We want a robotic lawn mower for people with small and middling gardens who are tired of mowing but won't pay for a big machine. It works on its own inside a buried boundary wire. It should keep up to 600 m² fully mown every two days, working ten hours a day, on slopes up to 15 degrees. It should cut at least 170 mm wide, and the owner sets the height by hand, from 35 mm or lower to 45 mm or higher. It lives outdoors, so IP44. Keep it within 500 x 400 x 230 mm and 8.5 kg, so that it gets under garden benches and one person can carry it.

It's an 18 V machine like our other garden tools, averaging 36 W, and it must run 75 minutes on a charge. The dock and wire exist already. The dock gives 21 V at 2.5 A through two sprung contacts, 58 mm apart, that press upward 78 mm above the lawn, about 23 mm behind the mower's nose. Children and pets will be near it, so it has to pass IEC 60335-2-107. The blades must stop within two seconds when someone presses stop or lifts the mower from any side. When it runs into something at mowing speed, the push should stay under 150 N.

We plan 20,000 a year at a middle price: cost matters, but not at the expense of returns. We assemble in house and buy parts from the usual trade: moulders for plastics and rubber, die casters, sheet-metal and turning shops, foam converters, spring makers, board assemblers, and motor and battery suppliers.

# The design

**What the lawn asks**

At 0.25 m/s and a 190 mm cut, the mower sweeps 0.25 x 0.19 x 3,600 = 171 m² an hour, or 214 m² in 75 minutes. With an hour on the dock after each run, twenty hours over two days give about 1,900 m². That is 3.2 times the 600 m² lawn, which a mower that turns at random at the wire needs. So I can mow slowly, and slow is also safe: 7.6 kg at 0.25 m/s carries only 0.24 J.

On 15 degrees, gravity takes 7.6 x 9.81 x sin 15° = 19 N. I allow 8 N for rolling in grass, so 27 N in all. With wheels of 84 mm radius that is 1.1 N·m a wheel.

**Wheels, casters and disc in one outline**

Four fixed wheels would scrub the turf at every turn, and steered wheels need a linkage. I drive two rear wheels separately and let casters carry the nose. One central caster would be cheaper, but it would stand just where the battery fits best. With two, 200 mm apart, the 72 mm wide pack lies between their recesses and comes out through a hatch below.

The disc's axis is 84 mm ahead of the axle, and the swivels are 230 mm ahead. Disc axis and swivel are 177 mm apart. The blade tips reach 95 mm and a caster sweeps 64 mm, which leaves 18 mm. The tips stay more than 80 mm inside the shell's outline.

**Drive**

A motor in each wheel's hub, without gears, would have to make the full 1.1 N·m itself. Through 61:1 the motor makes about 0.02 N·m before losses, so I buy 42 mm brushless planetary gearmotors, rated 2 N·m with a 4 N·m peak. At the lawn the pair gives 2 x 2 / 0.084 = 48 N against the 27 N needed. At 64 rpm they could reach 0.56 m/s. Each is 92 mm long, and they lie end to end with 36 mm between them for the leads.

The 10 mm output shaft carries the wheel 46 mm outside the gearbox face. With the whole 75 N on one wheel and a shock factor of three, bending there is 225 x 46 / 98 = 106 MPa, against some 300 at which plain shaft steel yields. Whether the gearbox bearings take that overhung load has to be asked of the maker. A flat on the shaft drives a sintered stainless hexagon. The glass-filled PP wheel is moulded over that, and a TPE tyre over the wheel.

**Cutting, and changing the height**

A rigid bar blade hits a stone with the whole rotor behind it. Three small hardened blades on pivots swing back instead. At 3,500 rpm their tips run at 367 rad/s x 0.095 m = 35 m/s. A blade weighs about 4 g and pulls its pivot outward with roughly 35 N, which an M4 shoulder screw in a metal insert holds easily. An outer-rotor motor turns the disc directly: 0.1 N·m rated, 0.17 peak. That is only 1 to 2 N at the tips, enough for a mower that trims often, not for a neglected meadow.

Raising the chassis on its wheels would change the cut, but it would also lift the charging contacts away from the dock's fixed 78 mm. So only the cutter moves. Motor cup and guard hang from an acetal carriage on two 8 mm steel rods. One guide is round and the other a slot, so moulding scatter cannot jam them. Two springs lift with 41 N at the lowest cut and 30 N at the highest, against about 16 N of weight, bellows and wiper. The owner pushes a pad down, and a pawl catches at 40 and 30 mm; 50 mm is the upper stop. A reset key frees the pawl.

The pad stands 19 mm ahead of the rods, so a push tips the carriage a little. I give it 1.8 mm of travel past the lowest step so that the pawl still drops in.

**A shell that feels**

A rigid body could sense a collision from wheel current alone, but to take up 0.24 J under 150 N it would have to spring back by 2 x 0.24 / 150 = 3.2 mm, and a stiff chassis does not. A bumper strip feels only the front. I float the whole shell on four rubber posts, 5 mm each way, with about 3 N/mm in all. A magnet trips the bump sensor after 2.2 mm, at some 7 N. Rubber buffers at nose and tail take the last 2 mm at about 60 N/mm. The end force is 15 + 120 = 135 N. Posts and buffer absorb 0.16 J, and the braking wheels must take the rest. That asks 29 N from the instant the sensor trips, which isn't sure. The float must grow to 7 mm, with buffers of 30 N/mm over the last 4, to take 0.31 J at 21 + 120 = 141 N.

The front posts can rise 6 mm in their seats, so lifting the nose by the shell moves their magnets off the sensors. The casters drop 8 mm when they leave the ground, which catches a lift by the chassis: both together trip the blade's latch, one alone makes the processor stop the blades after 0.5 s.

**Keeping rain out**

The shell only sheds water. Under it, two chassis halves enclose a dry room, closed by a foam seal 3 mm thick squeezed to 2, and twelve screws. A tied rubber bellows closes the moving cutter, lip seals the wheel shafts, and a membrane vent evens the pressure.

At 20,000 a year moulds pay, and they form bosses, ribs and seal grooves in one shot. The chassis halves are PP-GF30, 3.5 mm thick, for stiffness and low water uptake. The shell, the console and the stop and reset keys are ASA, which stands sunlight. Motor panels, caster forks and disc are PA6-GF30. Moulds need drafted walls, and a lean of 3.3 degrees or more where cavity and core shut on each other.

**Power, stop circuit and leads**

36 W for 1.25 h is 45 Wh. Five 18650 cells of 2.5 Ah would hold exactly that at 18 V, with no reserve for ageing. So I pay for dearer cells of 3.5 Ah, which hold 63 Wh, and still 50 when they have aged to 80%. The stop key's magnet must lie over two sensor channels for the mower to run. If it leaves, or a lead breaks, a latch disables all three motor bridges and shorts the blade motor without the processor.

Power leads run mostly along the left wall and signal leads along the right. The blade motor's lead has a loop for the carriage. The lid's sensors gather into one lead, long enough to plug in with the lid held 150 mm up.

**Building and mending it**

The bellows is tied into the empty tub first. Rods, contacts and switch follow, then the gearmotors on their panels, the clamp and the main board. The cutter goes down over its springs and is clipped. The lid, complete with keys and console, is plugged in and screwed down. Posts, battery, hatch, casters, guard, disc and wheels follow, and the shell snaps on last. In use, a blade needs one screw, the battery five, and a drive wheel one screw under a snapped cap.

**Check against the brief**

Three changes asked for here, the longer float, the tail's lift sensors and the shell's straps, are not yet in the model that follows; all must precede its release.

- 600 m² in two days: swept 3.2 times on paper; coverage and the one-hour charge to be tested. A run's 45 / 18 = 2.5 Ah fills that hour at 2.5 A, without the taper at the end. If coverage suffers, speed and float must be worked out again.
- Boundary wire: read by a pickup board in the nose; to be tested.
- 15 degrees: torque met, 48 N against 27; grip on wet grass to be tested.
- Cut: met, 190 mm wide against 170, at 30, 40 and 50 mm against 35 to 45.
- IP44: to be tested.
- Size and mass: met, 445 x 364 x 202 mm and 7.6 kg against 500 x 400 x 230 and 8.5.
- 18 V: met. 36 W and 75 minutes: to be tested. At 36 W even an aged pack lasts 50 / 36 = 1.4 hours against the 1.25 needed, but the blade motor at rated torque gives 37 W by itself. Its mean load in grass has to be worked out; if the whole mower then averages over 36 W, the blades must turn slower.
- Dock: met, contact faces 58 mm apart, 78 mm up and 325 - 302 = 23 mm behind the nose; the cells take its 2.5 A.
- IEC 60335-2-107 and the two-second stop: missed when the tail is lifted, otherwise to be tested. A tail lifted with the casters still on the lawn is sensed only by software, from tilt and unloaded wheels. The rear posts need the front ones' rise, with potted sensors since they stand outside the dry room, and the grip a switch, all on the blade's latch. Their seats, and the way of their leads into the dry room, have to be worked out. Hands under the corner pads pass both by, so there, and with one caster hanging, the software's stop must be timed.
- Push under 150 N: missed, since posts and buffer take up only 0.16 of the 0.24 J by the time they reach 135 N. With the longer float 141 N estimated, to be tested; how shell and chassis make room for its 7 mm has to be worked out. Sideways there are no buffers, only the posts, so how fast a turn may swing the nose has to be worked out.
- 20,000 a year: the processes suit it. Your usual trade covers all but the sintered wheel hubs: I have yet to ask whether a sintering shop is acceptable, or they must be turned from hexagon bar and broached for the shaft's flat. Middle price: not costed; returns: not shown. Quotes and an endurance run must precede release.

Other trade-offs: a bypass wakes a flat pack with about 110 mA. Left closed, it would charge the pack even outside the permitted temperatures. The charge switch's temperature cut-out, fed by the dock, therefore opens the bypass too, so a cold flat pack waits. Some thin ribs and bosses keep sharp roots, so drop tests should look there. The shell's rubber balls may pull out if someone carries the mower by the shell, so there is a grip under the tail. Hands will take the shell anyway, and a safe hold there is missed: two straps, hooked from below once the shell is on and slack enough for its float and rise, must tie it to the chassis, each holding 3 x 75 = 225 N. Their way past the floating skirt, and what they hook into, have to be worked out.

design.py (build123d, millimetres) builds the pieces and their assembly, and ends with product, the parts list, where each made piece names the folder of its shop programs. Its other words: bodies: what moves as one, the first standing still; joins: how the copies of a body hold; joints: a tree, each at 0 in the pose drawn; after: joints that move first; holds_by: the pair that keeps a setting, or hand, or load; lifted: off the floor for this move; stops: copies that meet at the end of a range; rolls: how it runs on the floor; springs: their two ends; cables: drawn only; order: each copy with the way it comes from, and how far; show: about six seconds of the product at work; along: threaded on before the wire is fixed; in_place: wound, tied or threaded where it sits; yearly: how many are made in a year; spec: the ratings, loads, sizes and flows of such a product; turn: leaves its place by turning; drives: what moves each axis. Part 1 of 4:

FILE: design.py
"""Robotic lawn mower: two driven wheels, two casters, a three-blade disc, and a floating shell over a sealed chassis."""

import functools
import itertools
import math

from build123d import *

# x runs forward from the drive axle, y to the mower's left, z up from the lawn. The cutter stands at its lowest step.

WALL, SKIN, TUB = 3, 3.2, 3.5  # mouldings in general, the shell, the chassis halves
WALL_R, TUB_R, THIN_R = WALL / 2, TUB / 2, 1  # inside corners between such walls, and between the thinner ones of keys, trim and forks
PILOT = {2.2: 1.7, 2.9: 2.3, 3.5: 2.8}  # holes for thread-forming screws, ISO 7049
WIDE_HOLE = 3.6  # ISO 273 coarse, for screws of 2.9 that stand far apart
SHUT_OFF = 3.3  # the least lean, in degrees, of an edge along which a mould's halves shut on each other

# Axes
AXLE_Z = 84
DISC_X = 84
SWIVEL_X, SWIVEL_Y, TRAIL = 230, 100, 34
CUT_Z, CUT_STEP, CUT_TRAVEL = 30, 10, 20
OVERTRAVEL = 1.8  # past the lowest step, so that the pawl drops in while the pad tips the carriage on its rods
FLOAT, LIFT = 5, 1.4  # the shell's travel in a bump, and its tilt in degrees when the nose is lifted
DROP = 8  # how far a caster falls when it leaves the ground

# Shell. Each table runs along the left half, from the middle of the tail to the middle of the nose.
SEAM = [(-112, 0, 129), (-112, 66, 130), (-108, 116, 138), (-93, 149, 157), (-62, 159, 180), (-24, 159, 193), (16, 159, 194), (56, 161, 182),
        (94, 164, 159), (134, 166, 144), (184, 161, 138), (232, 146, 134), (268, 113, 130), (289, 62, 127), (296, 0, 125)]
WINDOW = [(-98, 0, 166), (-98, 42, 166), (-95, 72, 169), (-84, 86, 176), (-60, 88, 185), (-25, 83, 193), (18, 77, 198), (60, 73, 198),
          (100, 68, 193), (137, 61, 185), (172, 53, 176), (203, 42, 167), (224, 29, 161), (235, 14, 158), (238, 0, 157)]
CROWN_AT = (0.16, 0.34, 0.56, 0.8)  # shares of the way from window to seam
CROWN = [(4.5, 5, 3.5, 1.5), (4.5, 5, 3.5, 1.5), (4.5, 5.5, 5, 3), (3.5, 4, 5, 4.5), (2.5, 2, 4, 4.5), (2.5, 0.5, 3, 4), (2, 0.5, 4.5, 6), (3.5, 3.5, 9.5, 10.5),
         (5.5, 7, 14.5, 14.5), (5.5, 8, 16, 13.5), (5, 6.5, 12.5, 10), (4, 4.5, 8, 6), (3, 2.5, 4, 3.5), (2, 2, 2.5, 2), (2, 2, 2.5, 2)]  # rise over that straight line
SEAM_GAP = 0.5
#        on the seam, fullness, foot of the panel, shoulder of the bumper, lower edge
SKIRT = [(0, 0.5, (-113, 0, 120), (-115, 0, 116), (-117, 0, 100)),
         (1, 0.5, (-113, 72, 120), (-115, 73, 116), (-117, 75, 100)),
         (2, 0.5, (-110, 120, 130), (-112, 121, 126), (-114, 123, 112)),
         (2.6, 0.5, (-104, 156, 141), (-106, 159, 138), (-108, 165, 127)),
         (3, 0.55, (-91, 172, 147), (-90, 177, 141), (-90, 179, 129)),
         (4, 0.55, (-66, 172, 171), (-65, 177, 166), (-64, 179, 162)),
         (5, 0.55, (-29, 172, 189), (-28, 177, 185), (-27, 179, 181)),
         (6, 0.55, (13, 171, 191), (13, 177, 188), (12, 179, 184)),
         (7, 0.55, (53, 171, 177), (51, 177, 175), (49, 179, 172)),
         (8, 0.62, (87, 173, 146), (83, 178, 145), (80, 179, 145)),
         (8.5, 0.66, (103, 177, 113), (100, 179.5, 112), (97, 180.5, 112)),
         (8.8, 0.66, (109, 177.5, 77), (106, 180, 70), (103, 181, 55)),
         (9, 0.66, (131, 175, 76), (131, 178, 72), (116, 180, 55)),
         (9.1, 0.66, (136, 175, 76), (136, 180, 72), (120, 182, 55)),
         (10, 0.66, (190, 171, 76), (190, 176, 72), (190, 178, 55)),
         (11, 0.68, (246, 162, 75), (248, 169, 71), (249, 172, 55)),
         (11.7, 0.7, (283, 141, 73), (288, 147, 69), (290, 150, 55.8)),
         (12.3, 0.72, (311, 104, 68), (324, 97, 65), (328, 93, 57)),
         (12.5, 0.64, (309, 93, 87), (321, 86, 82), (325, 81, 71)),
         (12.75, 0.56, (304, 83, 106), (316, 76, 98), (321, 70, 84)),
         (13, 0.56, (306, 65, 106), (318, 59, 98), (323, 54, 84)),
         (14, 0.56, (310, 0, 106), (320, 0, 98), (325, 0, 84))]
SKIRT_CORNERS = (1, 3, 4, 11, 12, 13, 17, 19)  # rows at which the bumper has a crease
LATTICE_FROM, LATTICE_PITCH, LATTICE_WEB, LATTICE_DEPTH = 11.6, 6.5, 0.85, 6  # the cells under the bumper
FLANGE_W, FLANGE_T = 6.5, 2  # the ledge under the cover's edge
COVER_SCREWS = [(2.15, 1.5), (9.4, 1.5), (11, 5), (12.45, 5)]  # place on the seam, and how deep the cover's boss stands in the skirt's pad
COVER_BOSS_D, COVER_BOSS_PLAY = 6.2, 0.8  # the play takes up the two mouldings' scatter over 420
NOTCH_X, NOTCH_PITCH, NOTCH_L, NOTCH_Z, NOTCH_DEPTH = 135, 29, 16, 64, 0.8
TRIM_OPENING = [(8, 84), (37, 65), (90, 58), (143, 50)]
TRIM_DEPTH = 10
TRIM_SCREWS = [(72, 84, 181), (207, 52, 154)]  # x, y and the top of the lug
LUG_W, LUG_LEAN = 9, 5  # the lugs' width at the foot, and the degrees by which their legs widen
BUMP_MAGNET = (192, 0, 145.7)  # trips its sensor after 2.2 of the shell's travel

# Shell posts
FRONT_POST, REAR_POST = (168, 74), (-72, 100)
POST_PITCH, POST_FOOT_D, POST_FOOT_T, POST_L, POST_BALL_D, POST_LIFT = 29, 17, 4, 30, 10, 6
POST_D = 13  # in rubber of 70 Shore, the four centre the shell with 3 N a millimetre
BUFFER, BUFFER_PEG = (13.5, 9, 10), (4, 4)  # length, width, height; place and size of its peg. 60 N a millimetre over the last 2 of the float
BUFFERS = [(301, 83.5, 0), (-96.6, 100.2, 180)]  # back, underside and heading, at the nose and at the tail

# Lower chassis
WING_Z, FLOOR_Z, ROOF_Z, CASTER_ROOF_Z, SHELF_Z, GRIP_Z = 46, 52, 76, 80, 66, 92
CHASSIS = [(-109, 70), (-95, 76), (-95, 110), (-92, 118), (-92, 163), (-79, 172.5), (110, 172.5), (190, 171), (244, 166), (281.5, 146), (303, 120), (318, 92), (309, 70), (313.5, 12)]
ARCH_Z, ARCH_R, ARCH_FIN_R, ARCH_END_Z, WELL_Y = 78, 93, 103, 128, 115
WELL_PARTING = (-94.5, 111.2)  # where the parting starts up the rear edge of a wheel housing
CASTER_RECESS_D, GUARD_RECESS_D = 132, 224
ROOM = [(-91, 94.5), (188, 94.5), (200, 47.5), (262, 47.5)]  # middle of the sealed room's wall
ROOM_R, RIM_Z, SEAL_T, GROOVE_W = 8, 118, 2, 5  # the lid's groove holds the seal and takes the wall's top
SQUEEZE = 1.5  # a foam seal's free thickness, as a multiple of its gap
TAIL_SCREW = (-79, 32, 108)  # goes in from below
TAIL_RING, TAIL_GROOVE, TAIL_SEAT = (3.5, 2.5), 2, 4.2  # the O-ring between the bosses of tub and lid, its recess, and the depth of the screw's seat
TAIL_BOSS_D = 11.2  # the lid's boss covers that recess and seats on its rim
LID_SCREWS = [(-41, 104.2, 76), (45, 104.2, 78), (132, 104.2, 96), (211, 60, 96), (253, 58, 96)]  # x, y, top of the boss
FIN_N, FIN_PITCH, FIN_Z = 16, 9.6, 38
TEETH_Y = (93, 113, 131)
HATCH = [(167, 48), (264, 48)]
HATCH_SCREWS = [(174, 57), (174, -57), (231, 55), (231, -55), (272, 0)]
HATCH_Z, HATCH_BULGE_Z = 71.5, 57
HATCH_SLOT = [(239, -3.6), (256.5, -3.6), (256.5, 3.6), (239, 3.6)]
BAY = [(177.8, 36.2), (236.2, 36.2)]
BATTERY = (58, 72, 38)  # five 18650 cells, three under two
BATTERY_X, BATTERY_SOCKET = 207, (-16, 24, 7)  # x, y and height of the socket on the pack
ROCKER_AT, PORT_AT, VENT_AT, GROMMET_AT = (-79, 63), (-79, -68), (-48, 0), (262, 22, 104)
PORT_D, PORT_FLAT = 8, 3.5  # the service socket's M8 x 1 neck, and the flat that keeps it from turning
GASKET_T, GASKET_GAP = 1, 0.8  # flat rubber under the switch, the socket and the gearmotors, free and squeezed
CONTACT_X, CONTACT_Y, CONTACT_W, CONTACT_PITCH, CONTACT_Z = 302, 29, 12, 41, 88
CONTACT_END, CONTACT_TAB = 24.2, (7.5, 4.8)  # the tab takes a DIN 46245 receptacle 4.8 x 0.8
CATCH_R, CATCH_ANGLE = 56, 45  # the window in each caster's recess
HOLDER_SCREWS = (28, 42)
CELLS_X, CELLS_Y = (120, 148, 176), (95, 132, 152)  # the walls of the cells that stiffen each wing
WING_RIBS = [((90, CELLS_Y[2]), (180, CELLS_Y[2]), 106), ((90, CELLS_Y[1]), (199, CELLS_Y[1]), 108), *(((x, CELLS_Y[0]), (x, CELLS_Y[2]), 104) for x in CELLS_X)]  # from, to, top
DRAIN_X, DRAIN_W = (108, 143, 153), 4  # slots in the ribs lead the rain from cell to cell, into the wing's gutter and out of its window
DRAINS = [*((x, y, WING_Z + TUB) for x in DRAIN_X for y in CELLS_Y[1:]), *((x, LID_SCREWS[2][1], ROOF_Z + TUB) for x in DRAIN_X[1:])]  # x, y, floor
TUB_RIBS = [((100, 104.2), (176, 104.2), 95), ((197.5, 60), (268, 58), 95),
            ((190, 100), (220.5, 100), 92), ((239.5, 100), (284, 100), 92), ((230, 109.5), (230, 150), 90), ((230, 66), (230, 90.5), 92), ((268, 49), (268, 128), 90),
            ((-55, 0), (-55, 93.5), 78), ((148, 0), (148, 93.5), 90), ((56, 51), (56, 93.5), 87), ((112, 51), (112, 93.5), 87), ((-55, 78), (-24, 78), 76),
            ((96, 82.5), (124, 82.5), 112)]  # from, to, top

# Drive
MOTOR_D, MOTOR_L, MOTOR_PCD, SPIGOT, SHAFT_D, SHAFT_FLAT, SHAFT_END_Y = 42, 92, 35, (22, 2.3), 10, 4, 150  # 42 mm planetary gearmotor
RECESS_Y, PANEL_Y, PANEL_W, PANEL_PITCH = 96, 111, 58, 42
MOTOR_FACE_Y = PANEL_Y - GASKET_GAP
PANEL_BOSS_D, PANEL_COLLAR_D = 8.4, 6.4  # the panel's collars pass through the gasket and seat on the tub's bosses; the gasket seals round them
WHEEL_HUB_AF, WHEEL_HUB_Y = 15, 130  # the steel hub takes the shaft's flat; its hexagon bears on the wheel with 6 MPa at the peak torque
SADDLE_Y = (30, 54)
CLAMP_Z, CLAMP_SCREWS = 106, [(-33, 42, 74), (32, 63, 92)]  # x, y, top of the boss
TYRE_Y, TYRE_PART_Y, TYRE_R, LUG_R, LUG_N = (135, 178), 158, 80, 84, 12
RIM_R, CAP_D, CAP_HOOK = 73, 138, (44, 30)

# Casters
CASTER_D, CASTER_W, FORK_W, FORK_TOP_Z, STEM_D, PIN_D = 60, 42, 78, 71, 8, 6
FORK_TOP_R = 38  # the top's corners are bevelled to this radius about the stem, and swing clear of the hatch's ears and screws
JOURNAL_D = 7.8  # 8 b11: above the fork, the stem turns and falls freely in its bushes once they are pressed in
HOLDER_H, HOLDER_D, BUSH = 24, 15.5, (10, 5.5, 15, 1)  # flanged bush: outside, length, flange and its thickness
HOLDER_Z = CASTER_ROOF_Z - WALL
DROP_SENSOR_Z, DROP_SCREWS = 117.5, (16, 11)  # its screws' pitch, and how far inboard of the stem they stand

# Cutter
CUT_D, BLADE_PCD, BLADE_T, DISC_D, HUB_PCD = 190, 110, 1, 136, 16
DISC_Z, GUARD_Z, GUARD_D = 31.8, 43, 212
CUP_D, CUP_TOP_Z, COLLAR_D, COLLAR_Z = 88, 106, 96, 86
BLADE_MOTOR_Z, BLADE_MOTOR_PCD = 49, 54
ROD_Y, ROD_D, ROD_L, ROD_BOSS_Z, ROD_CLIP_T = 64, 8, 90, 87.2, 1.3
RACK_X, RACK_STEP, RACK_Z = 13.3, 2, 140
PAD_X, PAD_Z = 103, 160

# Upper chassis and console
LID_Z, DECK_Z, HUMP_Z = RIM_Z + SEAL_T, 144, 170
DECK, DECK_R = [(-87, 86), (140, 86), (152, 46), (212, 46)], 6.5
HUMP = [(-30, 53), (40, 53), (66, 49)]
CONSOLE = [(-89, 66), (-78, 81), (-58, 83), (8, 72), (37, 60), (137, 45)]
CONSOLE_LINE = [(-100, 160), (-86, 174), (-73, 181), (-45, 187.5), (-12, 190.5), (25, 190), (64, 187), (105, 181), (145, 173)]
CONSOLE_SCREWS, CONSOLE_PEG, LUG_T = [(-46, 88.5), (45, 65), (120, 54)], (52, 63), 2.5  # outside its wall, into blind bosses of the lid
PEG_HOLE_D, PEG_SLOT_L = 3.4, 4.8  # the slot takes up the two mouldings' scatter from peg to peg
WELL_X, WELL_W = 69, 76
STOP_KEY, STOP_TOP_Z, STOP_TURN = [(-8, 47.5), (35, 44)], 196, 4.5
RESET_KEY, RESET_TOP_Z, RESET_TURN = [(38, 43.5), (58, 41)], 194, 8.5
# Each key swings on two pins behind its face: x, y of the key's hub, z. STOP takes 3 to 12 N from edge to edge, the reset key 12 N in its middle
KEY_Z, STOP_PIVOT, RESET_PIVOT, KEY_PIN, EYE_T = 180, (-24, 59.6, 175), (16, 10.6, 180), (3, 10), 3
STOP_SPRING_AT, RESET_SPRING, PEG_Z = (20, 32), (52, 24), HUMP_Z + 4
STOP_MAGNET = (-68, -64, DECK_Z + 0.2)  # lies over its sensor at rest, and rises when the key is pressed
PANEL_AT, PANEL_TILT, PANEL_SIZE = (-42, 0, 182.8), 9, (62, 104)
SCREEN, KEYS_U, KEYS_Y, KEY_D, LAMP_U = (29, 54), (17, -3, -16), 36, 9, 6.5
DISPLAY_SCREWS = (43, 40)

# Boards
BOARD_T = 1.6
MAIN_AT, MAIN_SIZE, MAIN_SCREWS = (-20, 0, 115), (92, 160), (72, 128)
DISPLAY_SIZE, DISPLAY_DROP, SWITCH_H = (50, 88), 7.6, 1.6  # the last is a B3U-1000P's height
PICKUP_AT, PICKUP_SIZE, PICKUP_SCREWS = (250, 0, 88), (17, 80), 36
SENSOR_SIZE, SENSOR_SCREWS, SENSOR_DROP, HALL_X = (16, 32), 24, 3, 2.4
SENSORS = [(x + HALL_X * (1 if turn else -1), y, z, turn) for x, y, z, turn in  # stop, bump and lift: under the lid, on the magnets' axes
           [(*STOP_MAGNET[:2], DECK_Z - TUB, 180), (*BUMP_MAGNET[:2], DECK_Z - TUB, 0), (*FRONT_POST, LID_Z, 0), (FRONT_POST[0], -FRONT_POST[1], LID_Z, 0)]]
MODEM_AT = (162, 0, DECK_Z - TUB)
PLUGS = {"battery": (18, 37), "switch": (-59, 46), "charger": (18, 52), "left wheel": (-57, 18), "right wheel": (-57, -18), "blade": (17, 19),
         "left caster": (19, -22), "right caster": (19, -35), "pickup": (19, -48), "lid": (-38, -52), "service": (-59, -46)}  # on the main board
LID_PLUGS = {"lid": (0, -22), "stop": (-12, -35), "right lift": (12, -35), "left lift": (12, 35), "modem": (-12, 35), "bump": (17, -2)}  # on the back of the display board
CORE_D, CORE_Y = 2.2, 1.5  # the two leads in each grommet, and their distance from its middle
CHANNEL_Y, LEAD_D = 88.5, 3.2  # the four-core leads; those of the tub run in a channel along each wall
LANES_Y, LANE_Z = (77, 80.2), 137.5  # those of the lid run side by side behind two clips under the deck

UP = Vector(0, 0, 1)
SIDES = (1, -1)
CENTRED = (Align.CENTER, Align.CENTER, Align.MIN)
FLIP = Rot(180, 0, 0)


# Drafted features


def tan(degrees):
    return math.tan(math.radians(degrees))


def polar(r, degrees):
    return r * math.cos(math.radians(degrees)), r * math.sin(math.radians(degrees))


def both(half):
    """A whole outline from its left half."""
    return [(x, -y) for x, y in half] + list(half)[::-1]


def pairs(places):
    """Each place on the left and on the right."""
    return [(x, s * y, *more) for x, y, *more in places for s in SIDES]


def oblong(length, width, x=0, y=0):
    return [(x + a * length / 2, y + b * width / 2) for a, b in ((-1, -1), (1, -1), (1, 1), (-1, 1))]


def plan(corners, radius=0, grow=0):
    """A sketch through corners (anticlockwise), rounded by radius and then grown all round."""
    points, ends = [Vector(*p) for p in corners], []
    for before, here, after in zip(points[-1:] + points, points, points[1:] + points[:1]):
        a, b = (here - before).normalized(), (after - here).normalized()
        turn, out = math.atan2(a.cross(b).Z, a.dot(b)), (a + b).cross(UP).normalized()
        corner = here + out * (grow / math.cos(turn / 2))
        r = max(radius + math.copysign(1, turn) * grow, 0.8) if radius else 0
        back = r * abs(math.tan(turn / 2))
        ends.append((corner - a * back, corner - out * math.copysign(r / math.cos(turn / 2) - r, turn), corner + b * back))
    edges = [Edge.make_line(e[2], f[0]) for e, f in zip(ends, ends[1:] + ends[:1])]
    face = Face(Wire(edges + [Edge.make_three_point_arc(*e) for e in ends if radius]))
    return face if face.normal_at().Z > 0 else -face


def block(corners, z0, z1, draft=1, radius=0, grow=0):
    """The outline at z0, extruded to z1. It narrows on the way by draft degrees, or widens if that is negative."""
    if draft < 0:
        return block(corners, z1, z0, -draft, radius, grow + abs(z1 - z0) * tan(-draft))
    sketch, height = plan(corners, radius, grow), Vector(0, 0, abs(z1 - z0))
    solid = Solid.extrude_taper(sketch, height, draft) if draft else Solid.extrude(sketch, height)
    return Pos(0, 0, z0) * (solid if z1 > z0 else solid.mirror(Plane.XY))


def cone(x, y, d0, z0, d1, z1):
    seat = Plane((x, y, z0), x_dir=(0.6, 0.8, 0), z_dir=(0, 0, z1 - z0))
    return Solid.make_cylinder(d0 / 2, abs(z1 - z0), seat) if d0 == d1 else Solid.make_cone(d0 / 2, d1 / 2, abs(z1 - z0), seat)


def post(x, y, d, root, tip, draft=0.6):
    """A boss, or the pin that cores a hole: d across at its tip."""
    return cone(x, y, d + 2 * abs(tip - root) * tan(draft), root, d, tip)


def bore(x, y, d, z0, z1):
    return cone(x, y, d, z0, d, z1)


def pilot(x, y, screw, mouth, floor):
    """The hole for a thread-forming screw. Past the screw's length it narrows, as a core pin must."""
    way, d = math.copysign(1, floor - mouth), PILOT[screw]
    grip, depth = min(abs(floor - mouth), 3.5 * screw), abs(floor - mouth)
    deep = [(d / 2 - (depth - grip) * tan(0.6), floor)] if depth > grip else []
    return Pos(x, y) * turned([(0, mouth - way * 0.01), (d / 2 + 0.4, mouth - way * 0.01), (d / 2, mouth + way * 0.4), (d / 2, mouth + way * grip), *deep, (0, floor)])


def waisted(x, y, d, z0, z1, at, land):
    """A long moulded bore: true to size on a land about the height at, where two core pins meet, and drafted from there to both ends."""
    r, low, high = d / 2, at - land / 2, at + land / 2
    return Pos(x, y) * turned([(0, z0), (r + (low - z0) * tan(0.55), z0), (r, low), (r, high), (r + (z1 - high) * tan(0.55), z1), (0, z1)])


def rib(a, b, thick, root, tip, draft=0.6):
    """A rib from a to b, thick at its tip."""
    a, b = Vector(*a), Vector(*b)
    side = (b - a).normalized().cross(UP) * (thick / 2)
    return block([a + side, b + side, b - side, a - side], tip, root, -draft)


def turned(profile):
    """A profile of (r, z) corners revolved about z; three points in a list make an arc."""
    return Solid.revolve(outline(profile), 360, Axis.Z)


def outline(profile):
    """A sketch in the XZ plane through corners; three points in a list make an arc, and a corner's third number is its radius."""
    runs = [[Vector(a, 0, b) for a, b, *radius in (p if isinstance(p, list) else [p])] for p in profile]
    lines = [Edge.make_line(a[-1], b[0]) for a, b in zip(runs, runs[1:] + runs[:1]) if (a[-1] - b[0]).length > 1e-6]
    sketch = Face(Wire(lines + [Edge.make_three_point_arc(*r) for r in runs if len(r) == 3]))
    for a, b, radius in (p for p in profile if isinstance(p, tuple) and len(p) == 3 and p[2]):
        sketch = sketch.fillet_2d(radius, sketch.vertices().sort_by_distance((a, 0, b))[:1])
    return sketch


def across(profile, y0, y1):
    """A side view, extruded from y0 to y1."""
    return Solid.extrude(Pos(0, y0, 0) * outline(profile), (0, y1 - y0, 0))


def under(line, drop=0):
    """All that lies under a smooth side view."""
    points = [Vector(x, -200, z - drop) for x, z in line]
    rest = Wire.make_polygon([points[-1], (points[-1].X, -200, 0), (points[0].X, -200, 0), points[0]], close=False)
    return Solid.extrude(Face(Wire([Edge.make_spline(points), *rest.edges()])), (0, 400, 0))


def twin(*solids):
    """Features of the left side, with their mirror images."""
    return [*solids, *(s.mirror(Plane.XZ) for s in solids)]


def sideways(side, x=0, z=AXLE_Z):
    """The place of a piece whose own z axis points out of that side, and whose own y is up."""
    return Location(Plane((x, 0, z), x_dir=(-side, 0, 0), z_dir=(0, side, 0)))


def one(shape):
    return max(shape.solids(), key=lambda s: s.volume)


def level(shape, z):
    """The edges that lie at that height."""
    return shape.edges().filter_by(lambda edge: all(abs((edge @ u).Z - z) < 0.01 for u in (0, 0.3, 0.5, 1)))


def rounded(shape, radius, z):
    """The shape, with its edges at that height rounded."""
    return one(shape).fillet(radius, level(one(shape), z))


def blended(shape, radius, *places):
    """The shape, with the edge at each place rounded, and all that run on smoothly from it."""
    return one(shape).fillet(radius, [one(shape).edges().sort_by_distance(place)[0] for place in places])


def domed(shape, radius):
    """The shape, with the edges round its top face rounded."""
    return one(shape).fillet(radius, max(one(shape).faces(), key=lambda face: face.area * face.normal_at().Z).edges())


# Sculpted shell: closed lines round the mower, and faces lofted from line to line


class Ring:
    """The left half of a closed, symmetric spline through points; corners are the rows at which it may kink."""

    def __init__(self, points, at=None, corners=()):
        self.points, self.corners = [Vector(*p) for p in points], corners
        self.at = list(at or range(len(points)))
        self.runs, ends = [], [0, *corners, len(points) - 1]
        for a, b in zip(ends, ends[1:]):
            steps = {i: self.at[i + 1] - self.at[i] for i in range(a, b)}
            rates = {i: (self.points[i + 1] - self.points[i]) / steps[i] for i in steps}
            ways = {i: Vector(0, 0, 0) for i in range(a, b + 1)}
            for _ in range(25):
                ways[a], ways[b] = (rates[a] * 3 - ways[a + 1]) / 2, (rates[b - 1] * 3 - ways[b - 1]) / 2
                ways.update({i: Vector(0, ways[i].Y, 0) for i in (a, b) if i in (0, len(points) - 1)})
                for i in range(a + 1, b):
                    h, k = steps[i - 1], steps[i]
                    ways[i] = ((rates[i - 1] * k + rates[i] * h) * 3 - ways[i - 1] * k - ways[i + 1] * h) / (2 * (h + k))
            self.runs += [(ways[i], ways[i + 1]) for i in range(a, b)]

    def way(self, i):
        return (self.runs[max(i - 1, 0)][1].normalized() + self.runs[min(i, len(self.runs) - 1)][0].normalized()).normalized()

    def point(self, u):
        i = max(k for k in range(len(self.runs)) if self.at[k] <= u)
        h = self.at[i + 1] - self.at[i]
        t = (u - self.at[i]) / h
        return self.points[i] * ((1 + 2 * t) * (1 - t) ** 2) + self.points[i + 1] * (t * t * (3 - 2 * t)) + (self.runs[i][0] * (1 - t) - self.runs[i][1] * t) * (h * t * (1 - t))

    def edge(self, a, b):
        return Edge.make_spline(self.points[a:b + 1], [self.runs[a][0], self.runs[b - 1][1]], parameters=[u - self.at[a] for u in self.at[a:b + 1]], scale=False)

    def poles(self, i):
        h = (self.at[i + 1] - self.at[i]) / 3
        return self.points[i], self.points[i] + self.runs[i][0] * h, self.points[i + 1] - self.runs[i][1] * h, self.points[i + 1]

    def moved(self, shifts):
        """The same kind of line, with each point shifted."""
        points = [p + s for p, s in zip(self.points, shifts)]
        return Ring([Vector(p.X, 0, p.Z) if i in (0, len(points) - 1) else p for i, p in enumerate(points)], self.at, self.corners)


def band(rings, corners=()):
    """Faces lofted through rings, on both sides of the mower."""
    if len(rings) == 3:
        nets = [zip(*(ring.poles(i) for ring in rings)) for i in range(len(rings[0].runs))]
        return twin(*(Face.make_bezier_surface([[a, m * 2 - (a + b) / 2, b] for a, m, b in net]) for net in nets))
    ends = [0, *corners, len(rings[0].points) - 1]
    runs = [[ring.edge(a, b) for ring in rings] for a, b in zip(ends, ends[1:])]
    return twin(*(Face.make_surface_from_curves(*run) if len(rings) == 2 else Shell.make_loft([Wire([e]) for e in run]).faces()[0] for run in runs))


def closed(faces):
    solid = Solid(Shell(faces)).fix()
    return solid if solid.volume > 0 else Solid(solid.wrapped.Reversed())


def normals(ring, inner, outer):
    """The outward normals along ring, of a surface that runs from the ring inner to the ring outer."""
    return [ring.way(i).cross((p - a).normalized() + (b - p).normalized()).normalized() if a != p and b != p else ring.way(i).cross(b - a).normalized()
            for i, (p, a, b) in enumerate(zip(ring.points, inner.points, outer.points))]


@functools.cache
def cover_rings(depth=0.0):
    """The cover's lines from window to seam, depth under its outer face."""
    window, seam = Ring(WINDOW), Ring(SEAM)
    middle = window.moved([(s - w) / 2 for w, s in zip(window.points, seam.points)])
    rise = normals(middle, window, seam)
    rings = [window, *(window.moved([(s - w) * share + n * h[k] for w, s, n, h in zip(window.points, seam.points, rise, CROWN)]) for k, share in enumerate(CROWN_AT)), seam]
    outward = [normals(ring, rings[max(k - 1, 0)], rings[min(k + 1, 5)]) for k, ring in enumerate(rings)]
    outward[0] = [(n + UP * 0.6).normalized() for n in outward[0]]
    rings = [ring.moved([n * -depth for n in ns]) for ring, ns in zip(rings, outward)]
    rings[0] = window.moved([(window.way(i).cross(UP) * -0.3 - UP * 1.15 if n.dot(window.way(i).cross(UP)) > -0.8 else -n) * depth for i, n in enumerate(outward[0])])
    return rings


@functools.cache
def cover_faces():
    """The cover's faces on the cavity's side and on the core's."""
    outer, inner = cover_rings(), cover_rings(SKIN)
    return band(outer), band([outer[0], inner[0]]) + band(inner) + band([inner[-1], outer[-1]])


@functools.cache
def skirt_rings():
    at = [row[0] for row in SKIRT]
    outer, inner = cover_rings(), cover_rings(SKIN)
    seam, last, lower = (Ring([ring.point(u) for u in at], at) for ring in (outer[-1], outer[-2], inner[-1]))
    down = [(s - p).normalized() * SEAM_GAP for s, p in zip(seam.points, last.points)]
    out = [UP.cross(seam.way(i)).normalized() for i in range(len(at))]
    top = seam.moved(down)
    step = lower.moved([d - UP * 0.3 for d in down])
    foot, shoulder, edge = (Ring([row[k] for row in SKIRT], at, SKIRT_CORNERS) for k in (2, 3, 4))
    belly = foot.moved([Vector((t.X - f.X) * (1 - row[1]), (t.Y - f.Y) * (1 - row[1]), (t.Z - f.Z) / 2) for t, f, row in zip(top.points, foot.points, SKIRT)])
    lip = foot.moved([(n + (s - f).normalized() * 0.5) * 0.9 for n, s, f in zip(normals(foot, belly, shoulder), shoulder.points, foot.points)])
    ledge = step.moved([o * -FLANGE_W - UP * 0.3 for o in out])
    ledge_in = ledge.moved([o * 0.3 - UP * FLANGE_T for o in out])
    step_in = step.moved([o * ((s - p).Z * 0.6) - UP * (FLANGE_T + 0.3) for o, s, p in zip(out, seam.points, lower.points)])
    belly_in = belly.moved([n * -SKIN for n in normals(belly, top, foot)])
    foot_in = foot.moved([n * -SKIN for n in normals(foot, belly, shoulder)])
    shoulder_in = shoulder.moved([n * -SKIN for n in normals(shoulder, foot, edge)])
    edge_in = edge.moved([Vector(n.X, n.Y, 0).normalized() * -2.2 for n in normals(edge, shoulder, edge)])
    edge_in = edge_in.moved([Vector(s.X - e.X, s.Y - e.Y, 0) * 0.88 * (u > LATTICE_FROM) for s, e, u in zip(shoulder_in.points, edge_in.points, at)])
    return [[ledge, step], [step, top], [top, belly, foot], [foot, lip], [lip, shoulder], [shoulder, edge]], [[edge, edge_in], [edge_in, shoulder_in], [shoulder_in, foot_in], [foot_in, belly_in, step_in], [step_in, ledge_in], [ledge_in, ledge]]


@functools.cache
def skirt_faces():
    """The skirt's faces on the cavity's side and on the core's."""
    return tuple([face for rings in side for face in band(rings, SKIRT_CORNERS)] for side in skirt_rings())


def cover_screws():
    """Where the skirt is screwed to the cover: x, y, the height of the joint face and that of the pad's rim."""
    seam, places = Ring(SEAM), []
    for u, sunk in COVER_SCREWS:
        p, way = seam.point(u), (seam.point(u + 0.01) - seam.point(u)).normalized()
        inward = p + way.cross(UP).normalized() * 11
        rim = round(p.Z - 2.5 + 7 * abs(way.Z), 1)
        places.append((round(inward.X, 1), round(inward.Y, 1), rim - sunk, rim))
    return pairs(places)


def ball_centres():
    return pairs([(*FRONT_POST, LID_Z + TUB + POST_L), (*REAR_POST, LID_Z + TUB + POST_LIFT + POST_L)])


@functools.cache
def cover_features():
    """The bosses under the cover, and their holes."""
    screws = [*(place[:3] for place in cover_screws()), *TRIM_SCREWS, *((x + s * POST_PITCH / 2, y, z - 2.5) for x, y, z in ball_centres() for s in SIDES)]
    stops = [(x, y, z + POST_BALL_D / 2) for x, y, z in ball_centres()]
    middle, bosses, holes = band(cover_rings(SKIN / 2))[0], [], []
    for x, y, z in (place for place in screws + stops if place[1] > 0):
        point, normal = middle.find_intersection_points(Axis((x, y, 0), UP))[0]
        bosses.append(min(post(x, y, COVER_BOSS_D, point.Z + 15, z).split(Plane(point, z_dir=normal), Keep.BOTH), key=lambda s: s.center().Z))
        holes.append(pilot(x, y, 2.9, z, point.Z - (SKIN / 2 + 1) / abs(normal.Z)))
    return twin(*bosses), twin(*holes)


def make_top_cover():
    bosses, holes = cover_features()
    with BuildPart() as cover:
        add(closed(sum(cover_faces(), [])))
        add(bosses)
        add(holes, mode=Mode.SUBTRACT)
    return cover.part


@functools.cache
def skirt_features():
    """The screw pads on the skirt's ledge, the holes that the core forms, and those that the cavity forms: the pads' cups and the notches in the rails."""
    pads = [post(x, y, 10.4, rim, min(rim - 8, z - 4.5)) for x, y, z, rim in cover_screws()]
    holes = [Pos(x, y, z) * turned([(0, 0), (WIDE_HOLE / 2, 0), (WIDE_HOLE / 2, -2.2), (3.2, -2.2), (3.3, -8), (0, -8)]) for x, y, z, rim in cover_screws()]
    cups = [post(x, y, COVER_BOSS_D + COVER_BOSS_PLAY, rim + 0.2, z, 2) for x, y, z, rim in cover_screws()]
    shoulder, edge = skirt_rings()[0][-1]
    notches = []
    face = [(shoulder.point(u) + edge.point(u)) / 2 for u in (9.1 + 0.02 * k for k in range(130))]
    for k in range(4):
        a, b = (min(face, key=lambda p: abs(p.X - x)) for x in (NOTCH_X + k * NOTCH_PITCH, NOTCH_X + k * NOTCH_PITCH + NOTCH_L))
        floor = Plane((a.X, a.Y, NOTCH_Z), x_dir=(b.X - a.X, b.Y - a.Y, 0), z_dir=UP)
        notches.append(floor * Solid.make_loft([Wire.make_polygon([(*p, z) for p in ((x0, y), (x1, y), (x1 + 1, 5), (x0 - 1, 5))])
                                                for x0, x1, y, z in ((2, NOTCH_L - 3, -NOTCH_DEPTH, 0), (0, NOTCH_L + 3, -NOTCH_DEPTH - 1.3, 11))], True))
    return pads, holes + twin(*lattice()), twin(*notches) + cups


def lattice():
    """The row of three-cornered cells that lightens the bumper from below."""
    edge, edge_in = skirt_rings()[1][0]
    corners = [LATTICE_FROM + 0.1, *(SKIRT[k][0] for k in SKIRT_CORNERS[-2:]), 14]
    cells = []
    for a, b in zip(corners, corners[1:]):
        steps = [a + (b - a) * k / 200 for k in range(201)]
        lengths = list(itertools.accumulate(((edge.point(u) - edge.point(v)).length for u, v in zip(steps, steps[1:])), initial=0))
        count = round(lengths[-1] / LATTICE_PITCH)
        knots = [steps[min(range(201), key=lambda i: abs(lengths[i] - lengths[-1] * k / count))] for k in range(count + 1)]
        for k in range(1, count):
            zigzag = [(edge if i % 2 else edge_in).point(knots[i]) - UP * 0.6 for i in (k - 1, k, k + 1)]
            sides = [(zigzag[i - 1] - zigzag[i - 2]).length for i in range(3)]
            centre = sum((p * s for p, s in zip(zigzag, sides)), Vector()) / sum(sides)
            radius = (zigzag[1] - zigzag[0]).cross(zigzag[2] - zigzag[0]).length / sum(sides)
            inward = (edge_in.point(knots[k]) - edge.point(knots[k])).normalized()
            mouth = [centre + (p - centre) * (1 - LATTICE_WEB / radius) + inward * (-0.3 if k % 2 else 0.4) for p in zigzag]
            eye = (sum(mouth, Vector()) / 3 + ((mouth[0] + mouth[2]) / 2 if k % 2 else mouth[1]) * 2) / 3
            cells.append(Solid.make_loft([Wire.make_polygon(mouth), Wire.make_polygon([eye + (p - eye) * 0.3 + UP * LATTICE_DEPTH for p in mouth])], True))
    return cells


def make_skirt():
    pads, holes, notches = skirt_features()
    with BuildPart() as skirt:
        add(closed(sum(skirt_faces(), [])))
        add(pads)
        add(holes + notches, mode=Mode.SUBTRACT)
    return skirt.part


def trim_line():
    window = Ring(WINDOW)
    return [(p.X, p.Z) for p in map(window.point, range(5, 13))] + [(250, 153.5)]


def trim_outline(inset, z):
    window = Ring(WINDOW)
    points = [p + window.way(i).cross(UP).normalized() * inset for i, p in enumerate(window.points)]
    line = [Vector(p.X, p.Y, z) for p in points[5:]]
    line += [Vector(p.X, -p.Y, z) for p in line[-2::-1]]
    return Wire([Edge.make_spline(line, parameters=list(range(len(line)))), Edge.make_line(line[-1], line[0])])


def trim_body(inset, drop, radius=0):
    """The trim's outer body, or the room in it, which opens downward and is rounded under the roof."""
    body = Solid.make_loft([trim_outline(inset, 140), trim_outline(inset + 1.3, 205)], True) & under(trim_line(), drop)
    if radius:
        body = domed(body - block(both([(-40, 66)] + TRIM_OPENING[1:]), 205, 140, 1, 0, drop + 0.4), radius)
    opening = block(both([(-40, 84)] + TRIM_OPENING), 205, 140, 1, 0, drop + 0.4)
    tips = across([(0, 191 - drop), (37, 199.5 - drop), (37, 210), (0, 210)], -100, 100)
    return body - opening - tips


def make_trim():
    with BuildPart() as trim:
        add(trim_body(0.4, 0) - under(trim_line(), TRIM_DEPTH))
        add(trim_body(2.4, 2, THIN_R), mode=Mode.SUBTRACT)
        for x, y, z in pairs(TRIM_SCREWS):  # lugs under the cover
            add(trim_lug(x, y, z))
            add(bore(x, y, 3.3, z - 3, z + 1), mode=Mode.SUBTRACT)
        x, y, z = BUMP_MAGNET
        add(post(x, y, 9.5, 200, z) & under(trim_line(), 1))
        add([bore(x, y, 6.1, z, z + 3), post(x, y, 4.6, z, 166.5)], mode=Mode.SUBTRACT)
    return trim.part


def lug_place(x, y):
    """Where a lug leaves the window's edge toward its screw, how far that is, and how high the edge lies."""
    window = Ring(WINDOW)
    edge = min((window.point(6 + k / 20) for k in range(160)), key=lambda p: (p.X - x) ** 2 + (p.Y - y) ** 2)
    way = Vector(x - edge.X, y - edge.Y, 0)
    return Plane((edge.X, edge.Y, 0), x_dir=way, z_dir=UP), way.length, edge.Z


def trim_lug(x, y, z):
    at, reach, top = lug_place(x, abs(y))
    waist = top - TRIM_DEPTH  # the leg is widest where it leaves the trim's wall
    width = block(oblong(60, LUG_W), z - 2.2, top, -LUG_LEAN) & block(oblong(60, LUG_W + 2 * (waist - z + 2.2) * tan(LUG_LEAN)), z - 2.2, top, 0.6, 0, (waist - z + 2.2) * tan(0.6))
    side = [(-2.05, z - 2.2), (reach + 4.5, z - 2.2), (reach + 4.5, z), (-0.55, z, THIN_R), (-0.65, top - 5), (-2.05, top - 5)]
    lug = at * (across(side, -8, 8) & width & block(oblong(reach + 14.5, 20, (reach - 5.5) / 2), z - 2.2, top, 1))
    return lug if y > 0 else lug.mirror(Plane.XZ)


# Lower chassis


def arch(radius, t=0):
    """Side view of the air in a wheel housing."""
    rear = -math.sqrt(radius**2 - (ARCH_END_Z + t - ARCH_Z) ** 2)
    front = polar(radius, SHUT_OFF)
    return [(-140, 0), (front[0] + (ARCH_Z + front[1]) * tan(SHUT_OFF), 0), [(front[0], ARCH_Z + front[1]), (0, ARCH_Z + radius), (rear, ARCH_END_Z + t)], (-140, ARCH_END_Z + t)]


def leaning(y, z, degrees):
    """All that lies further left than a plane through y at height z, which leans outward by degrees."""
    return Pos(0, y, z) * Rot(-degrees, 0, 0) * Solid.make_box(800, 200, 600, Plane((-300, 0, -300)))


def motor_recess(t, end):
    """The recess of a motor panel, grown by t. It opens downward and outward, and runs out to end."""
    half, start, spread = PANEL_W / 2 + 1.3 + t, RECESS_Y - 0.75 * t, (end - RECESS_Y) * tan(0.7)
    ceiling = Pos(0, RECESS_Y, AXLE_Z + PANEL_W / 2 + 0.3 + t) * Rot(0.7, 0, 0) * Solid.make_box(200, 400, 50, Plane((-100, -50, 0)))
    recess = (block([(-half, start - 5), (half, start - 5), (half + spread, end), (-half - spread, end)], 40, 125, 0.6) & leaning(start, 0, 0)) - ceiling
    top = AXLE_Z + PANEL_W / 2 + t
    sides, back = [(s * half, start + 10, top) for s in SIDES], [(0, start, top), *((s * half, start, AXLE_Z) for s in SIDES)]
    return blended(recess, THIN_R + t, *sides, *(back if t < 1 else []))  # grown, its back lies in the room's wall


def grip_edge(t):
    """Side view of the grip's rounded edge, an arc."""
    return [(-100 + x, GRIP_Z + 8.5 + z) for x, z in (polar(8.5 - t, a) for a in (270, 228, 186))]

@functools.cache
def underside(t):
    """The air under the lower chassis, grown by t: the chassis is the sheet between 0 and TUB."""
    slope = t / math.cos(math.radians(28))
    vault = lambda solid, z: solid if t else rounded(solid, TUB_R, z)
    air = [across([(-140, 0), (360, 0), (360, WING_Z + t), (ARCH_R + 1.5 - t, WING_Z + t), (ARCH_R - t, FLOOR_Z + t), (-140, FLOOR_Z + t)], -200, 200)]
    air += twin(blended(across(arch(ARCH_R + t, t), 100, 200) & leaning(WELL_Y - t, FLOOR_Z, 0.7), TUB_R + t, (0, WELL_Y, ARCH_Z + ARCH_R), (-110, WELL_Y, ARCH_END_Z)))
    air += twin(vault(cone(SWIVEL_X, SWIVEL_Y, CASTER_RECESS_D + 2 * slope + 6.6, WING_Z - 6, 94 + 2 * slope - 1.1 * t, CASTER_ROOF_Z + t), CASTER_ROOF_Z))
    air += [vault(block(both([(98, 104), (148, 122), (192, 152), (231, 100), (280, 52)]), WING_Z - 2, ROOF_Z + t, 24, 0, slope + 0.9), ROOF_Z)]
    guard = vault(cone(DISC_X, 0, GUARD_RECESS_D + 2.2 * t + 4.8, WING_Z - 6, GUARD_RECESS_D - 24 + 1.4 * t, ROOF_Z + t), ROOF_Z)
    step = across([(-40, 0), (200, 0), (200, 90), (28 - t, 90), (26.5 - t, 59 + t, TUB_R + TUB - t), (-40, 59 + t)], -130, 130)
    air += [guard & blended(step & block(oblong(600, 600), 0, ROOF_Z + t, 0), TUB_R + t, (27 - t, 0, ROOF_Z + t))]
    air += [across([(281 - t, 30), (360, 30), (360, 112 + t), (281 - t / 2, 57.5 + t)], -120, 120) & block(oblong(200, 170, 330), WING_Z, 110, 20, 0, t)]
    air += [across([(250, 30), (282, 30), (282, 57.5 + t), (250, 57.5 + t)], -60, 60)]
    air += [block(oblong(17, 108, CONTACT_X), 60, CONTACT_Z - 8 + t, 3, 0, t + 1), block(oblong(24, 14, HATCH_SCREWS[-1][0] - 5), ROOF_Z + t, 50, -2, 6, t)]
    ramp = across([(56, 30), (114, 30), (110, 63 + t), (56 - t / 3, 41 + t)], -50, 90) & block(oblong(120, 104, 80, 18), WING_Z - 6, ROOF_Z, 5, 0, t + 0.5)
    air += twin(Pos(SWIVEL_X, SWIVEL_Y) * Rot(0, 0, 27) * ramp)
    air += [across([(-140, 30), (-50 + 1.1 * t, 30), (-67 + 0.63 * t, SHELF_Z + t), (-92.4 + t, SHELF_Z + t), (-92.9 + t, GRIP_Z + t, TUB_R + t), grip_edge(t), (-109.3 + t, GRIP_Z + 13 + t), (-140, GRIP_Z + 13 + t)], -120, 120) & block(oblong(200, 191, -100), FLOOR_Z, 100, 12, 0, t)]
    air += twin(motor_recess(t, RECESS_Y + 40))
    return one(air[0].fuse(*air[1:]).clean())


def panel_screws():
    return oblong(PANEL_PITCH, PANEL_PITCH)


def holder_screws():
    return oblong(*HOLDER_SCREWS)


def drop_screws():
    return pairs([(SWIVEL_X + s * DROP_SCREWS[0] / 2, SWIVEL_Y - DROP_SCREWS[1]) for s in SIDES])


def buffer_place(x, z, heading):
    return Pos(x, 0, z) * Rot(0, 0, heading)


def buffer_seat(x, z, heading, back):
    """The wall behind a buffer, its gusset, its floor and its peg. At the nose they also part the two charging contacts."""
    top = BUFFER[2] + 1
    seat = [rib((-1.3, -3.6), (-1.3, 3.6), 2.4, -8, top), rib((-back, 0), (-1, 0), 2, -28, top) & across([(-back, -30), (0, -30), (0, top), (-4, top), (-back, top + 4 - back)], -5, 5),
            rib((-1, 0), (BUFFER_PEG[0] + 1, 0), 2.4, -8, 0), post(BUFFER_PEG[0], 0, BUFFER_PEG[1], -4, BUFFER[2] - 1)]
    return [buffer_place(x, z, heading) * solid for solid in seat]


def contact_screws():
    return pairs([(CONTACT_X, CONTACT_Y + s * CONTACT_PITCH / 2) for s in SIDES])


BUMPER_SCREWS = [(-85, 105), (-68, 105)]


def room_wall():
    return block(both(ROOM), RIM_Z, 48, -0.55, ROOM_R, 1.4) - block(both(ROOM), RIM_Z, 48, 0.55, ROOM_R, -1.4)


def room_wall_root():
    """The stretch of the room's wall that stands on the cutter's roof, with its root rounded."""
    roof = block(oblong(600, 400, 100), 40, ROOF_Z + TUB, 0)
    wall = one(roof + room_wall())
    wall = wall.fillet(TUB_R, [edge for edge in level(wall, ROOF_Z + TUB) if abs(edge.center().Y) < 100 and -100 < edge.center().X < 300])
    return wall & block(oblong(400, 300, 256), ROOF_Z + TUB, ROOF_Z + 2 * TUB, 1)


def tub_walls():
    """The lower chassis' walls, solid underneath: the floor, the ring round each wheel, the wings' lips and cells, and the sealed room's wall."""
    lip = block(oblong(300, 400, 250), 40, WING_Z + 8.5, 1) - block(both([(90, CHASSIS[5][1]), *CHASSIS[6:]]), WING_Z, 70, -1, 8, -3)
    walls = underside(TUB).fuse(lip, room_wall(), *twin(arch_ring(), *(rib(a, b, 2, 44, z) for a, b, z in WING_RIBS)))
    walls = walls & block(both(CHASSIS), WING_Z - 1, 190, 0.6)
    wing, floor, shelf, roof, grip = (z + TUB for z in (WING_Z, FLOOR_Z, SHELF_Z, ROOF_Z, GRIP_Z))
    upright = [(x + a, y + b, 92) for x, y in itertools.product(CELLS_X, CELLS_Y) for a in SIDES for b in SIDES if CELLS_Y[0] < y + b < CELLS_Y[2]]
    upright += [(97, y + b, 67) for y in CELLS_Y[1:] for b in SIDES] + [(97, 169, 67)]
    # The inside corners, as a radius and a place on each run
    corners = [(THIN_R, upright),  # of the cells, and where they meet the wheel housing
               (THIN_R, [(140, 154, wing), (150, 169, wing)]),  # the wing's gutter
               (THIN_R, [(118, 142, wing)]), (THIN_R, [(134, 134, wing)]), (THIN_R, [(150, 142, wing)]),  # the roots of the outer cells
               (THIN_R, [(108, 130, wing), (119, 107, 64)]), (THIN_R, [(122, 122, wing), (121, 108, 64), (147, 117, 64)]), (THIN_R, [(175, 112, roof), (177, 113, roof)]),  # and of the inner ones
               (THIN_R, [(0, RECESS_Y, RIM_Z - 1)]), (TUB_R, [(0, WELL_Y - 3, RIM_Z - 1)]),  # both ends of the motor's recess
               (TUB, [(-58, 40, floor)]),  # the foot of the shelf
               (TUB_R, [(-89, 44, shelf), (-93, 43, grip), (-19, 93, floor), (-77, 98, floor), (-65, 112, floor)]),  # the tail's walls
               (THIN_R, [(195, 76, CASTER_ROOF_Z + TUB), (-74, 93, shelf)]),  # the room's wall on the caster's recess and on the shelf
               (THIN_R, [(134, 120, wing), (174, 138, 58)]),  # the slope in the cells
               (THIN_R, [(289, 30, 68)]), (THIN_R, [(305, 87, wing), (283, 72, 64)])]  # the nose
    for radius, places in corners:
        walls = blended(walls, radius, *pairs(places))
    return walls + room_wall_root()


def well_end():
    """Takes the draft of the wheel housing's rear edge the other way, outside the line on which the mould parts."""
    return Pos(*WELL_PARTING) * Rot(0, 0, 50.7) * block(oblong(12, 4, 3, 2), FLOOR_Z, ARCH_END_Z, 0.6)


def make_lower_chassis():
    half, sheet = underside(TUB / 2), underside(TUB)
    air = blended(underside(0), TUB_R, (-23, 0, 59), *pairs([(297, 77, 69)]))  # behind the guard, and along the nose's ramp
    air = blended(air, THIN_R, (-67, 0, SHELF_Z), *pairs([(-80, 92, SHELF_Z), (-64, 94, 59)]))  # the tail's shelf
    bosses = [(x, y, 3.5, z) for x, y, z in pairs(LID_SCREWS + CLAMP_SCREWS)]
    bosses += [(x, y, 2.9, CONTACT_Z) for x, y in contact_screws()] + [(PICKUP_AT[0], s * PICKUP_SCREWS / 2, 2.9, PICKUP_AT[2]) for s in SIDES]
    bosses += [(x, y, 2.9, DROP_SENSOR_Z) for x, y in drop_screws()]
    catch = Pos(SWIVEL_X, SWIVEL_Y) * Rot(0, 0, CATCH_ANGLE)
    from_below = [(x, y, ROOF_Z - 1.5) for x, y in HATCH_SCREWS] + [(x, y, FLOOR_Z) for x, y in pairs(BUMPER_SCREWS)]
    from_below += [(x, y, CASTER_ROOF_Z) for x, y in pairs([(SWIVEL_X + a, SWIVEL_Y + b) for a, b in holder_screws()])]
    floor = lambda x, y: min(p.Z for p, _ in sheet.find_intersection_points(Axis((x, y, 0), UP)) if p.Z > 1)
    with BuildPart() as tub:
        add(tub_walls())
        add([air, block(oblong(40, 190, -114), GRIP_Z + 11, GRIP_Z + 20, 0), *twin(well_end())], mode=Mode.SUBTRACT)
        # the cutter's collar, saddles for the gearmotors and the battery's fence
        inner = [post(DISC_X, 0, COLLAR_D, 70, COLLAR_Z)]
        inner += twin(*(rib((-24, y), (24, y), 1.6, 50, AXLE_Z - 11) - sideways(1) * bore(0, 0, MOTOR_D + 0.4, 0, 100) for y in SADDLE_Y))
        inner += twin(*(rib((x, BAY[0][1] + 1.3), (x, 47), 1.6, 70, 104) for x in (205, 226)), *(rib((x, 14), (x, 30), 1.6, 70, 100) for x in (BAY[0][0] - 1.25, BAY[1][0] + 1.25)))
        inner += [post(x, y, 12.4, 60, z) for x, y, z in pairs([TAIL_SCREW])]
        inner += twin(*(rib(a, b, 2, 44, z) for a, b, z in TUB_RIBS))
        inner += [post(x, y, 2 * d, 48, z) for x, y, d, z in bosses] + [post(x, y, 7, z + 1.5, z + 13.5) for x, y, z in from_below]
        inner += [post(DISC_X, s * ROD_Y, 13, 70, ROD_BOSS_Z) for s in SIDES] + [post(SWIVEL_X, s * SWIVEL_Y, HOLDER_D + 5, 75, CASTER_ROOF_Z + 7) for s in SIDES]
        inner += buffer_seat(*BUFFERS[0], 19) + buffer_seat(*BUFFERS[1], 6)
        add([solid - half for solid in inner])
        # under the floor: fins, the ribs of the nose, and the hatch's feet
        outer = [rib((-73 if abs(y) < 48 else -65, y), (6, y), 1.8, 70, FIN_Z) - cone(DISC_X, 0, GUARD_D + 7, 30, GUARD_D + 5, 72) for y in ((k - (FIN_N - 1) / 2) * FIN_PITCH for k in range(FIN_N))]
        outer += twin(*(rib((SWIVEL_X + math.sqrt(67.5**2 - (y - SWIVEL_Y) ** 2), y), (x, y), 2, 62, WING_Z - 2.5) for y, x in zip(TEETH_Y, (315.5, 305.5, 293.5))))
        outer += twin(*(rib((285, y), (311, y), 1.8, 90, 50) & across([(275, 56), (304, 55), (314, 66), (314, 95), (275, 95)], 0, 70) for y in (4, 54, 62)))
        outer += twin(*(catch * rib((CATCH_R - 8, y), (CATCH_R + 4, y), 1.6, CASTER_ROOF_Z + 2, 62) for y in (-10, 10)))
        outer += [post(x, y, 8, ROOF_Z + 6, ROOF_Z - 1.5) for x, y in HATCH_SCREWS]
        add([solid & half for solid in outer])
        # the gearmotors' seats
        add([sideways(s) * post(x, y, PANEL_BOSS_D, RECESS_Y - 1, MOTOR_FACE_Y) for s in SIDES for x, y in panel_screws()])
        holes = [sideways(s) * pilot(x, y, 3.5, MOTOR_FACE_Y, RECESS_Y) for s in SIDES for x, y in panel_screws()]
        holes += [sideways(s) * post(0, 0, MOTOR_D + 1.5, RECESS_Y + 1, 90, 1) for s in SIDES]
        holes += [pilot(x, y, d, z, max(min(floor(x, y), z - 3.2 * d), z - 9.3 * d)) for x, y, d, z in bosses] + [pilot(x, y, 3.5, z, z + 11.5) for x, y, z in from_below]
        holes += [post(DISC_X, 0, COLLAR_D - 5.2, COLLAR_Z + 1, 60), block(both(BAY), ROOF_Z + 5, ROOF_Z - 1, -1, 3)]
        holes += [bore(DISC_X, s * ROD_Y, ROD_D - 0.05, ROOF_Z + TUB, 100) for s in SIDES] + [bore(SWIVEL_X, s * SWIVEL_Y, HOLDER_D + 0.2, 70, 100) for s in SIDES]
        holes += [hole for x, y, z in pairs([TAIL_SCREW]) for hole in (post(x, y, 7.8, SHELF_Z - 1, z - TAIL_SEAT), bore(x, y, 3.9, z - 5, z + 1), post(x, y, 9.4, z + 1, z - TAIL_GROOVE))]
        holes += [bore(*ROCKER_AT, 20, 60, 72), Pos(*PORT_AT) * flatted(PORT_D + 0.2, PORT_FLAT + 0.1, 60, 72), bore(*VENT_AT, 6, 45, 60)]
        holes += twin(block(oblong(30, 10, 146, 163), 40, 52, -1), block(oblong(CONTACT_W + 1, 33, CONTACT_X, CONTACT_Y), 76, 90, -1), catch * block(oblong(6, 13, CATCH_R), 50, 86, -1))
        holes += [Pos(*at) * Rot(0, 90, 0) * bore(0, 0, 8, -4, 4) for at in pairs([GROMMET_AT])]
        holes += twin(rib((58, WELL_Y - TUB), (97, WELL_Y - TUB), 3, 70, FLOOR_Z + TUB) - leaning(WELL_Y - TUB, FLOOR_Z, 0.7))  # cores the wedge between guard and wheel
        holes += twin(*(rib((x, y - 2.8), (x, y + 2.8), DRAIN_W, RIM_Z - 8, z) for x, y, z in DRAINS))
        add(holes, mode=Mode.SUBTRACT)
    return one(tub.part)


def arch_ring():
    """The flat ring that frames a drive wheel."""
    profile = arch(ARCH_FIN_R)
    return across(profile, 160, 180) & leaning(168.5, WING_Z, 0.55) & across([(-100, ARCH_END_Z + 1), (-70, ARCH_END_Z + 1), (0, WING_Z + 1), (120, WING_Z + 1), (120, 190), (-100, 190)], 150, 190)


def bumper_body(t):
    """A corner pad behind a wheel, or the room in it."""
    low, high = [(-101.5, 96), (-60, 96), (-60, 158), (-90, 150), (-98, 143)], [(-122, 63), (-60, 63), (-60, 179), (-88, 178), (-108, 165)]
    body = Solid.make_loft([(Pos(0, 0, z) * plan(corners, 0, -1.07 * t)).outer_wire() for corners, z in ((low, FLOOR_Z - WALL - 1), (high, ARCH_END_Z))], True)
    return body & Rot(0, 0, 90) * across([(40, FLOOR_Z - WALL + t), (114, FLOOR_Z - WALL + t), (190, 67 + t), (190, 140), (40, 140)], 0, 200)


def bumper_top(drop=0):
    """All that lies under the shell's rear edge."""
    return Rot(0, 0, 90) * across([(40, 0), (200, 0), (200, 126.5 - drop), (169, 126.5 - drop), (163, 123.5 - drop), (123, 109 - drop), (75, 97 - drop), (40, 97 - drop)], 0, 200)


def make_left_corner_pad():
    with BuildPart() as pad:
        add(bumper_body(0) & bumper_top())
        add(blended(bumper_body(WALL), THIN_R, (-98, 105, 52), (-97, 130, 56), (-80, 97, 52)), mode=Mode.SUBTRACT)  # rounded where the walls meet the foot
        add([wheel_room(), block(oblong(60, 120, -66, 58), 40, 130, -0.6)], mode=Mode.SUBTRACT)
        add(block(oblong(36, 16, -79.5, 105), FLOOR_Z, FLOOR_Z - WALL, 1, 2))
        add(rib((-120, WELL_Y - 2.5), (-95.2, WELL_Y - 2.5), 1.8, FLOOR_Z - 2, GRIP_Z) & bumper_body(1))  # takes a knock to the chassis
        add([bore(x, y, 3.9, 40, 60) for x, y in BUMPER_SCREWS], mode=Mode.SUBTRACT)
    return one(pad.part)


def wheel_room():
    rear = polar(ARCH_R, 180 - SHUT_OFF)
    return across([(0, 0), (0, ARCH_Z + ARCH_R), [(0, ARCH_Z + ARCH_R), (polar(ARCH_R, 135)[0], ARCH_Z + polar(ARCH_R, 135)[1]), (rear[0], ARCH_Z + rear[1])], (rear[0] - (ARCH_Z + rear[1]) * tan(SHUT_OFF), 0)], 100, 200)


def make_right_corner_pad():
    with BuildPart() as pad:
        add(mirror(make_left_corner_pad(), Plane.XZ, mode=Mode.PRIVATE))
    return pad.part


def hatch_body(t):
    """The hatch's bulge, or the room in it."""
    top, floor = HATCH_Z + WALL + t, HATCH_BULGE_Z + t
    return block(oblong(110, 88, 255), top, floor, 30, 30, t * tan(30) - t * 1.15) & block(oblong(120, 120, 199.5), top, floor, 2, 0, -t)


def make_hatch():
    top = HATCH_Z + WALL
    with BuildPart() as hatch:
        add([block(both(HATCH), top, HATCH_Z, 1, 3), hatch_body(0)])
        fillet(hatch.faces().filter_by(lambda f: abs(f.center().Z - HATCH_Z) < 0.01)[0].inner_wires()[0].edges(), WALL_R)
        add([cone(x, y, 12, top, 11.9, HATCH_Z) for x, y in HATCH_SCREWS])
        add([block(oblong(11.8, 9, x, math.copysign(abs(y) - 5, y)) if y else oblong(9, 11.8, x - 5), top, HATCH_Z, 1) for x, y in HATCH_SCREWS])
        add(rounded(hatch_body(WALL) - block(HATCH_SLOT, HATCH_BULGE_Z, HATCH_BULGE_Z + 9, 1, 0, 2.4), WALL_R, HATCH_BULGE_Z + WALL), mode=Mode.SUBTRACT)
        add([rib((x, -34), (x, 34), 1.4, HATCH_BULGE_Z, top + 2) & (hatch_body(1) + block(oblong(99, 90, 215), HATCH_Z + 1.5, 90)) for x in (184, 207, 230)])  # the battery lies on these
        add(block(both(HATCH), top - 1, top + 1, 1, 6, -4.1) - block(both(HATCH), top - 1, top + 2, -1, 6, -5.3))  # the seal is stretched round this
        add([block(HATCH_SLOT, HATCH_BULGE_Z, HATCH_BULGE_Z + 6.5, 1), post(249, 0, 3.4, HATCH_BULGE_Z + 6, HATCH_BULGE_Z + 7.3, 5)], mode=Mode.SUBTRACT)
        add(block(oblong(17, 68, 184), HATCH_Z + 0.4, HATCH_Z - 1, -1, 1), mode=Mode.SUBTRACT)
        add([bore(x, y, 3.9, 60, 80) for x, y in HATCH_SCREWS], mode=Mode.SUBTRACT)
    return one(hatch.part)


def seal(outer, inner, gap):
    """A foam frame, as thick as it is before it is squeezed into its gap."""
    with BuildPart() as strip:
        extrude(outer - inner, round(gap * SQUEEZE, 1), dir=(0, 0, 1))
    return strip.part


def make_hatch_seal():
    return seal(plan(both(HATCH), 6, -0.5), plan(both(HATCH), 6, -4.4), ROOF_Z - HATCH_Z - WALL)


def make_lid_seal():
    return seal(plan(both(ROOM), ROOM_R, GROOVE_W / 2 + 0.2), plan(both(ROOM), ROOM_R, -GROOVE_W / 2 - 0.4), SEAL_T)


def make_panel_seal():
    return seal(plan(oblong(PANEL_W, PANEL_W), 3), plan(oblong(PANEL_W - 6.4, PANEL_W - 6.4), 3), 1.5)


def make_display_seal():
    return seal(plan(oblong(*PANEL_SIZE), 4, -0.3), plan(oblong(*PANEL_SIZE), 4, -3.6), 1.5)
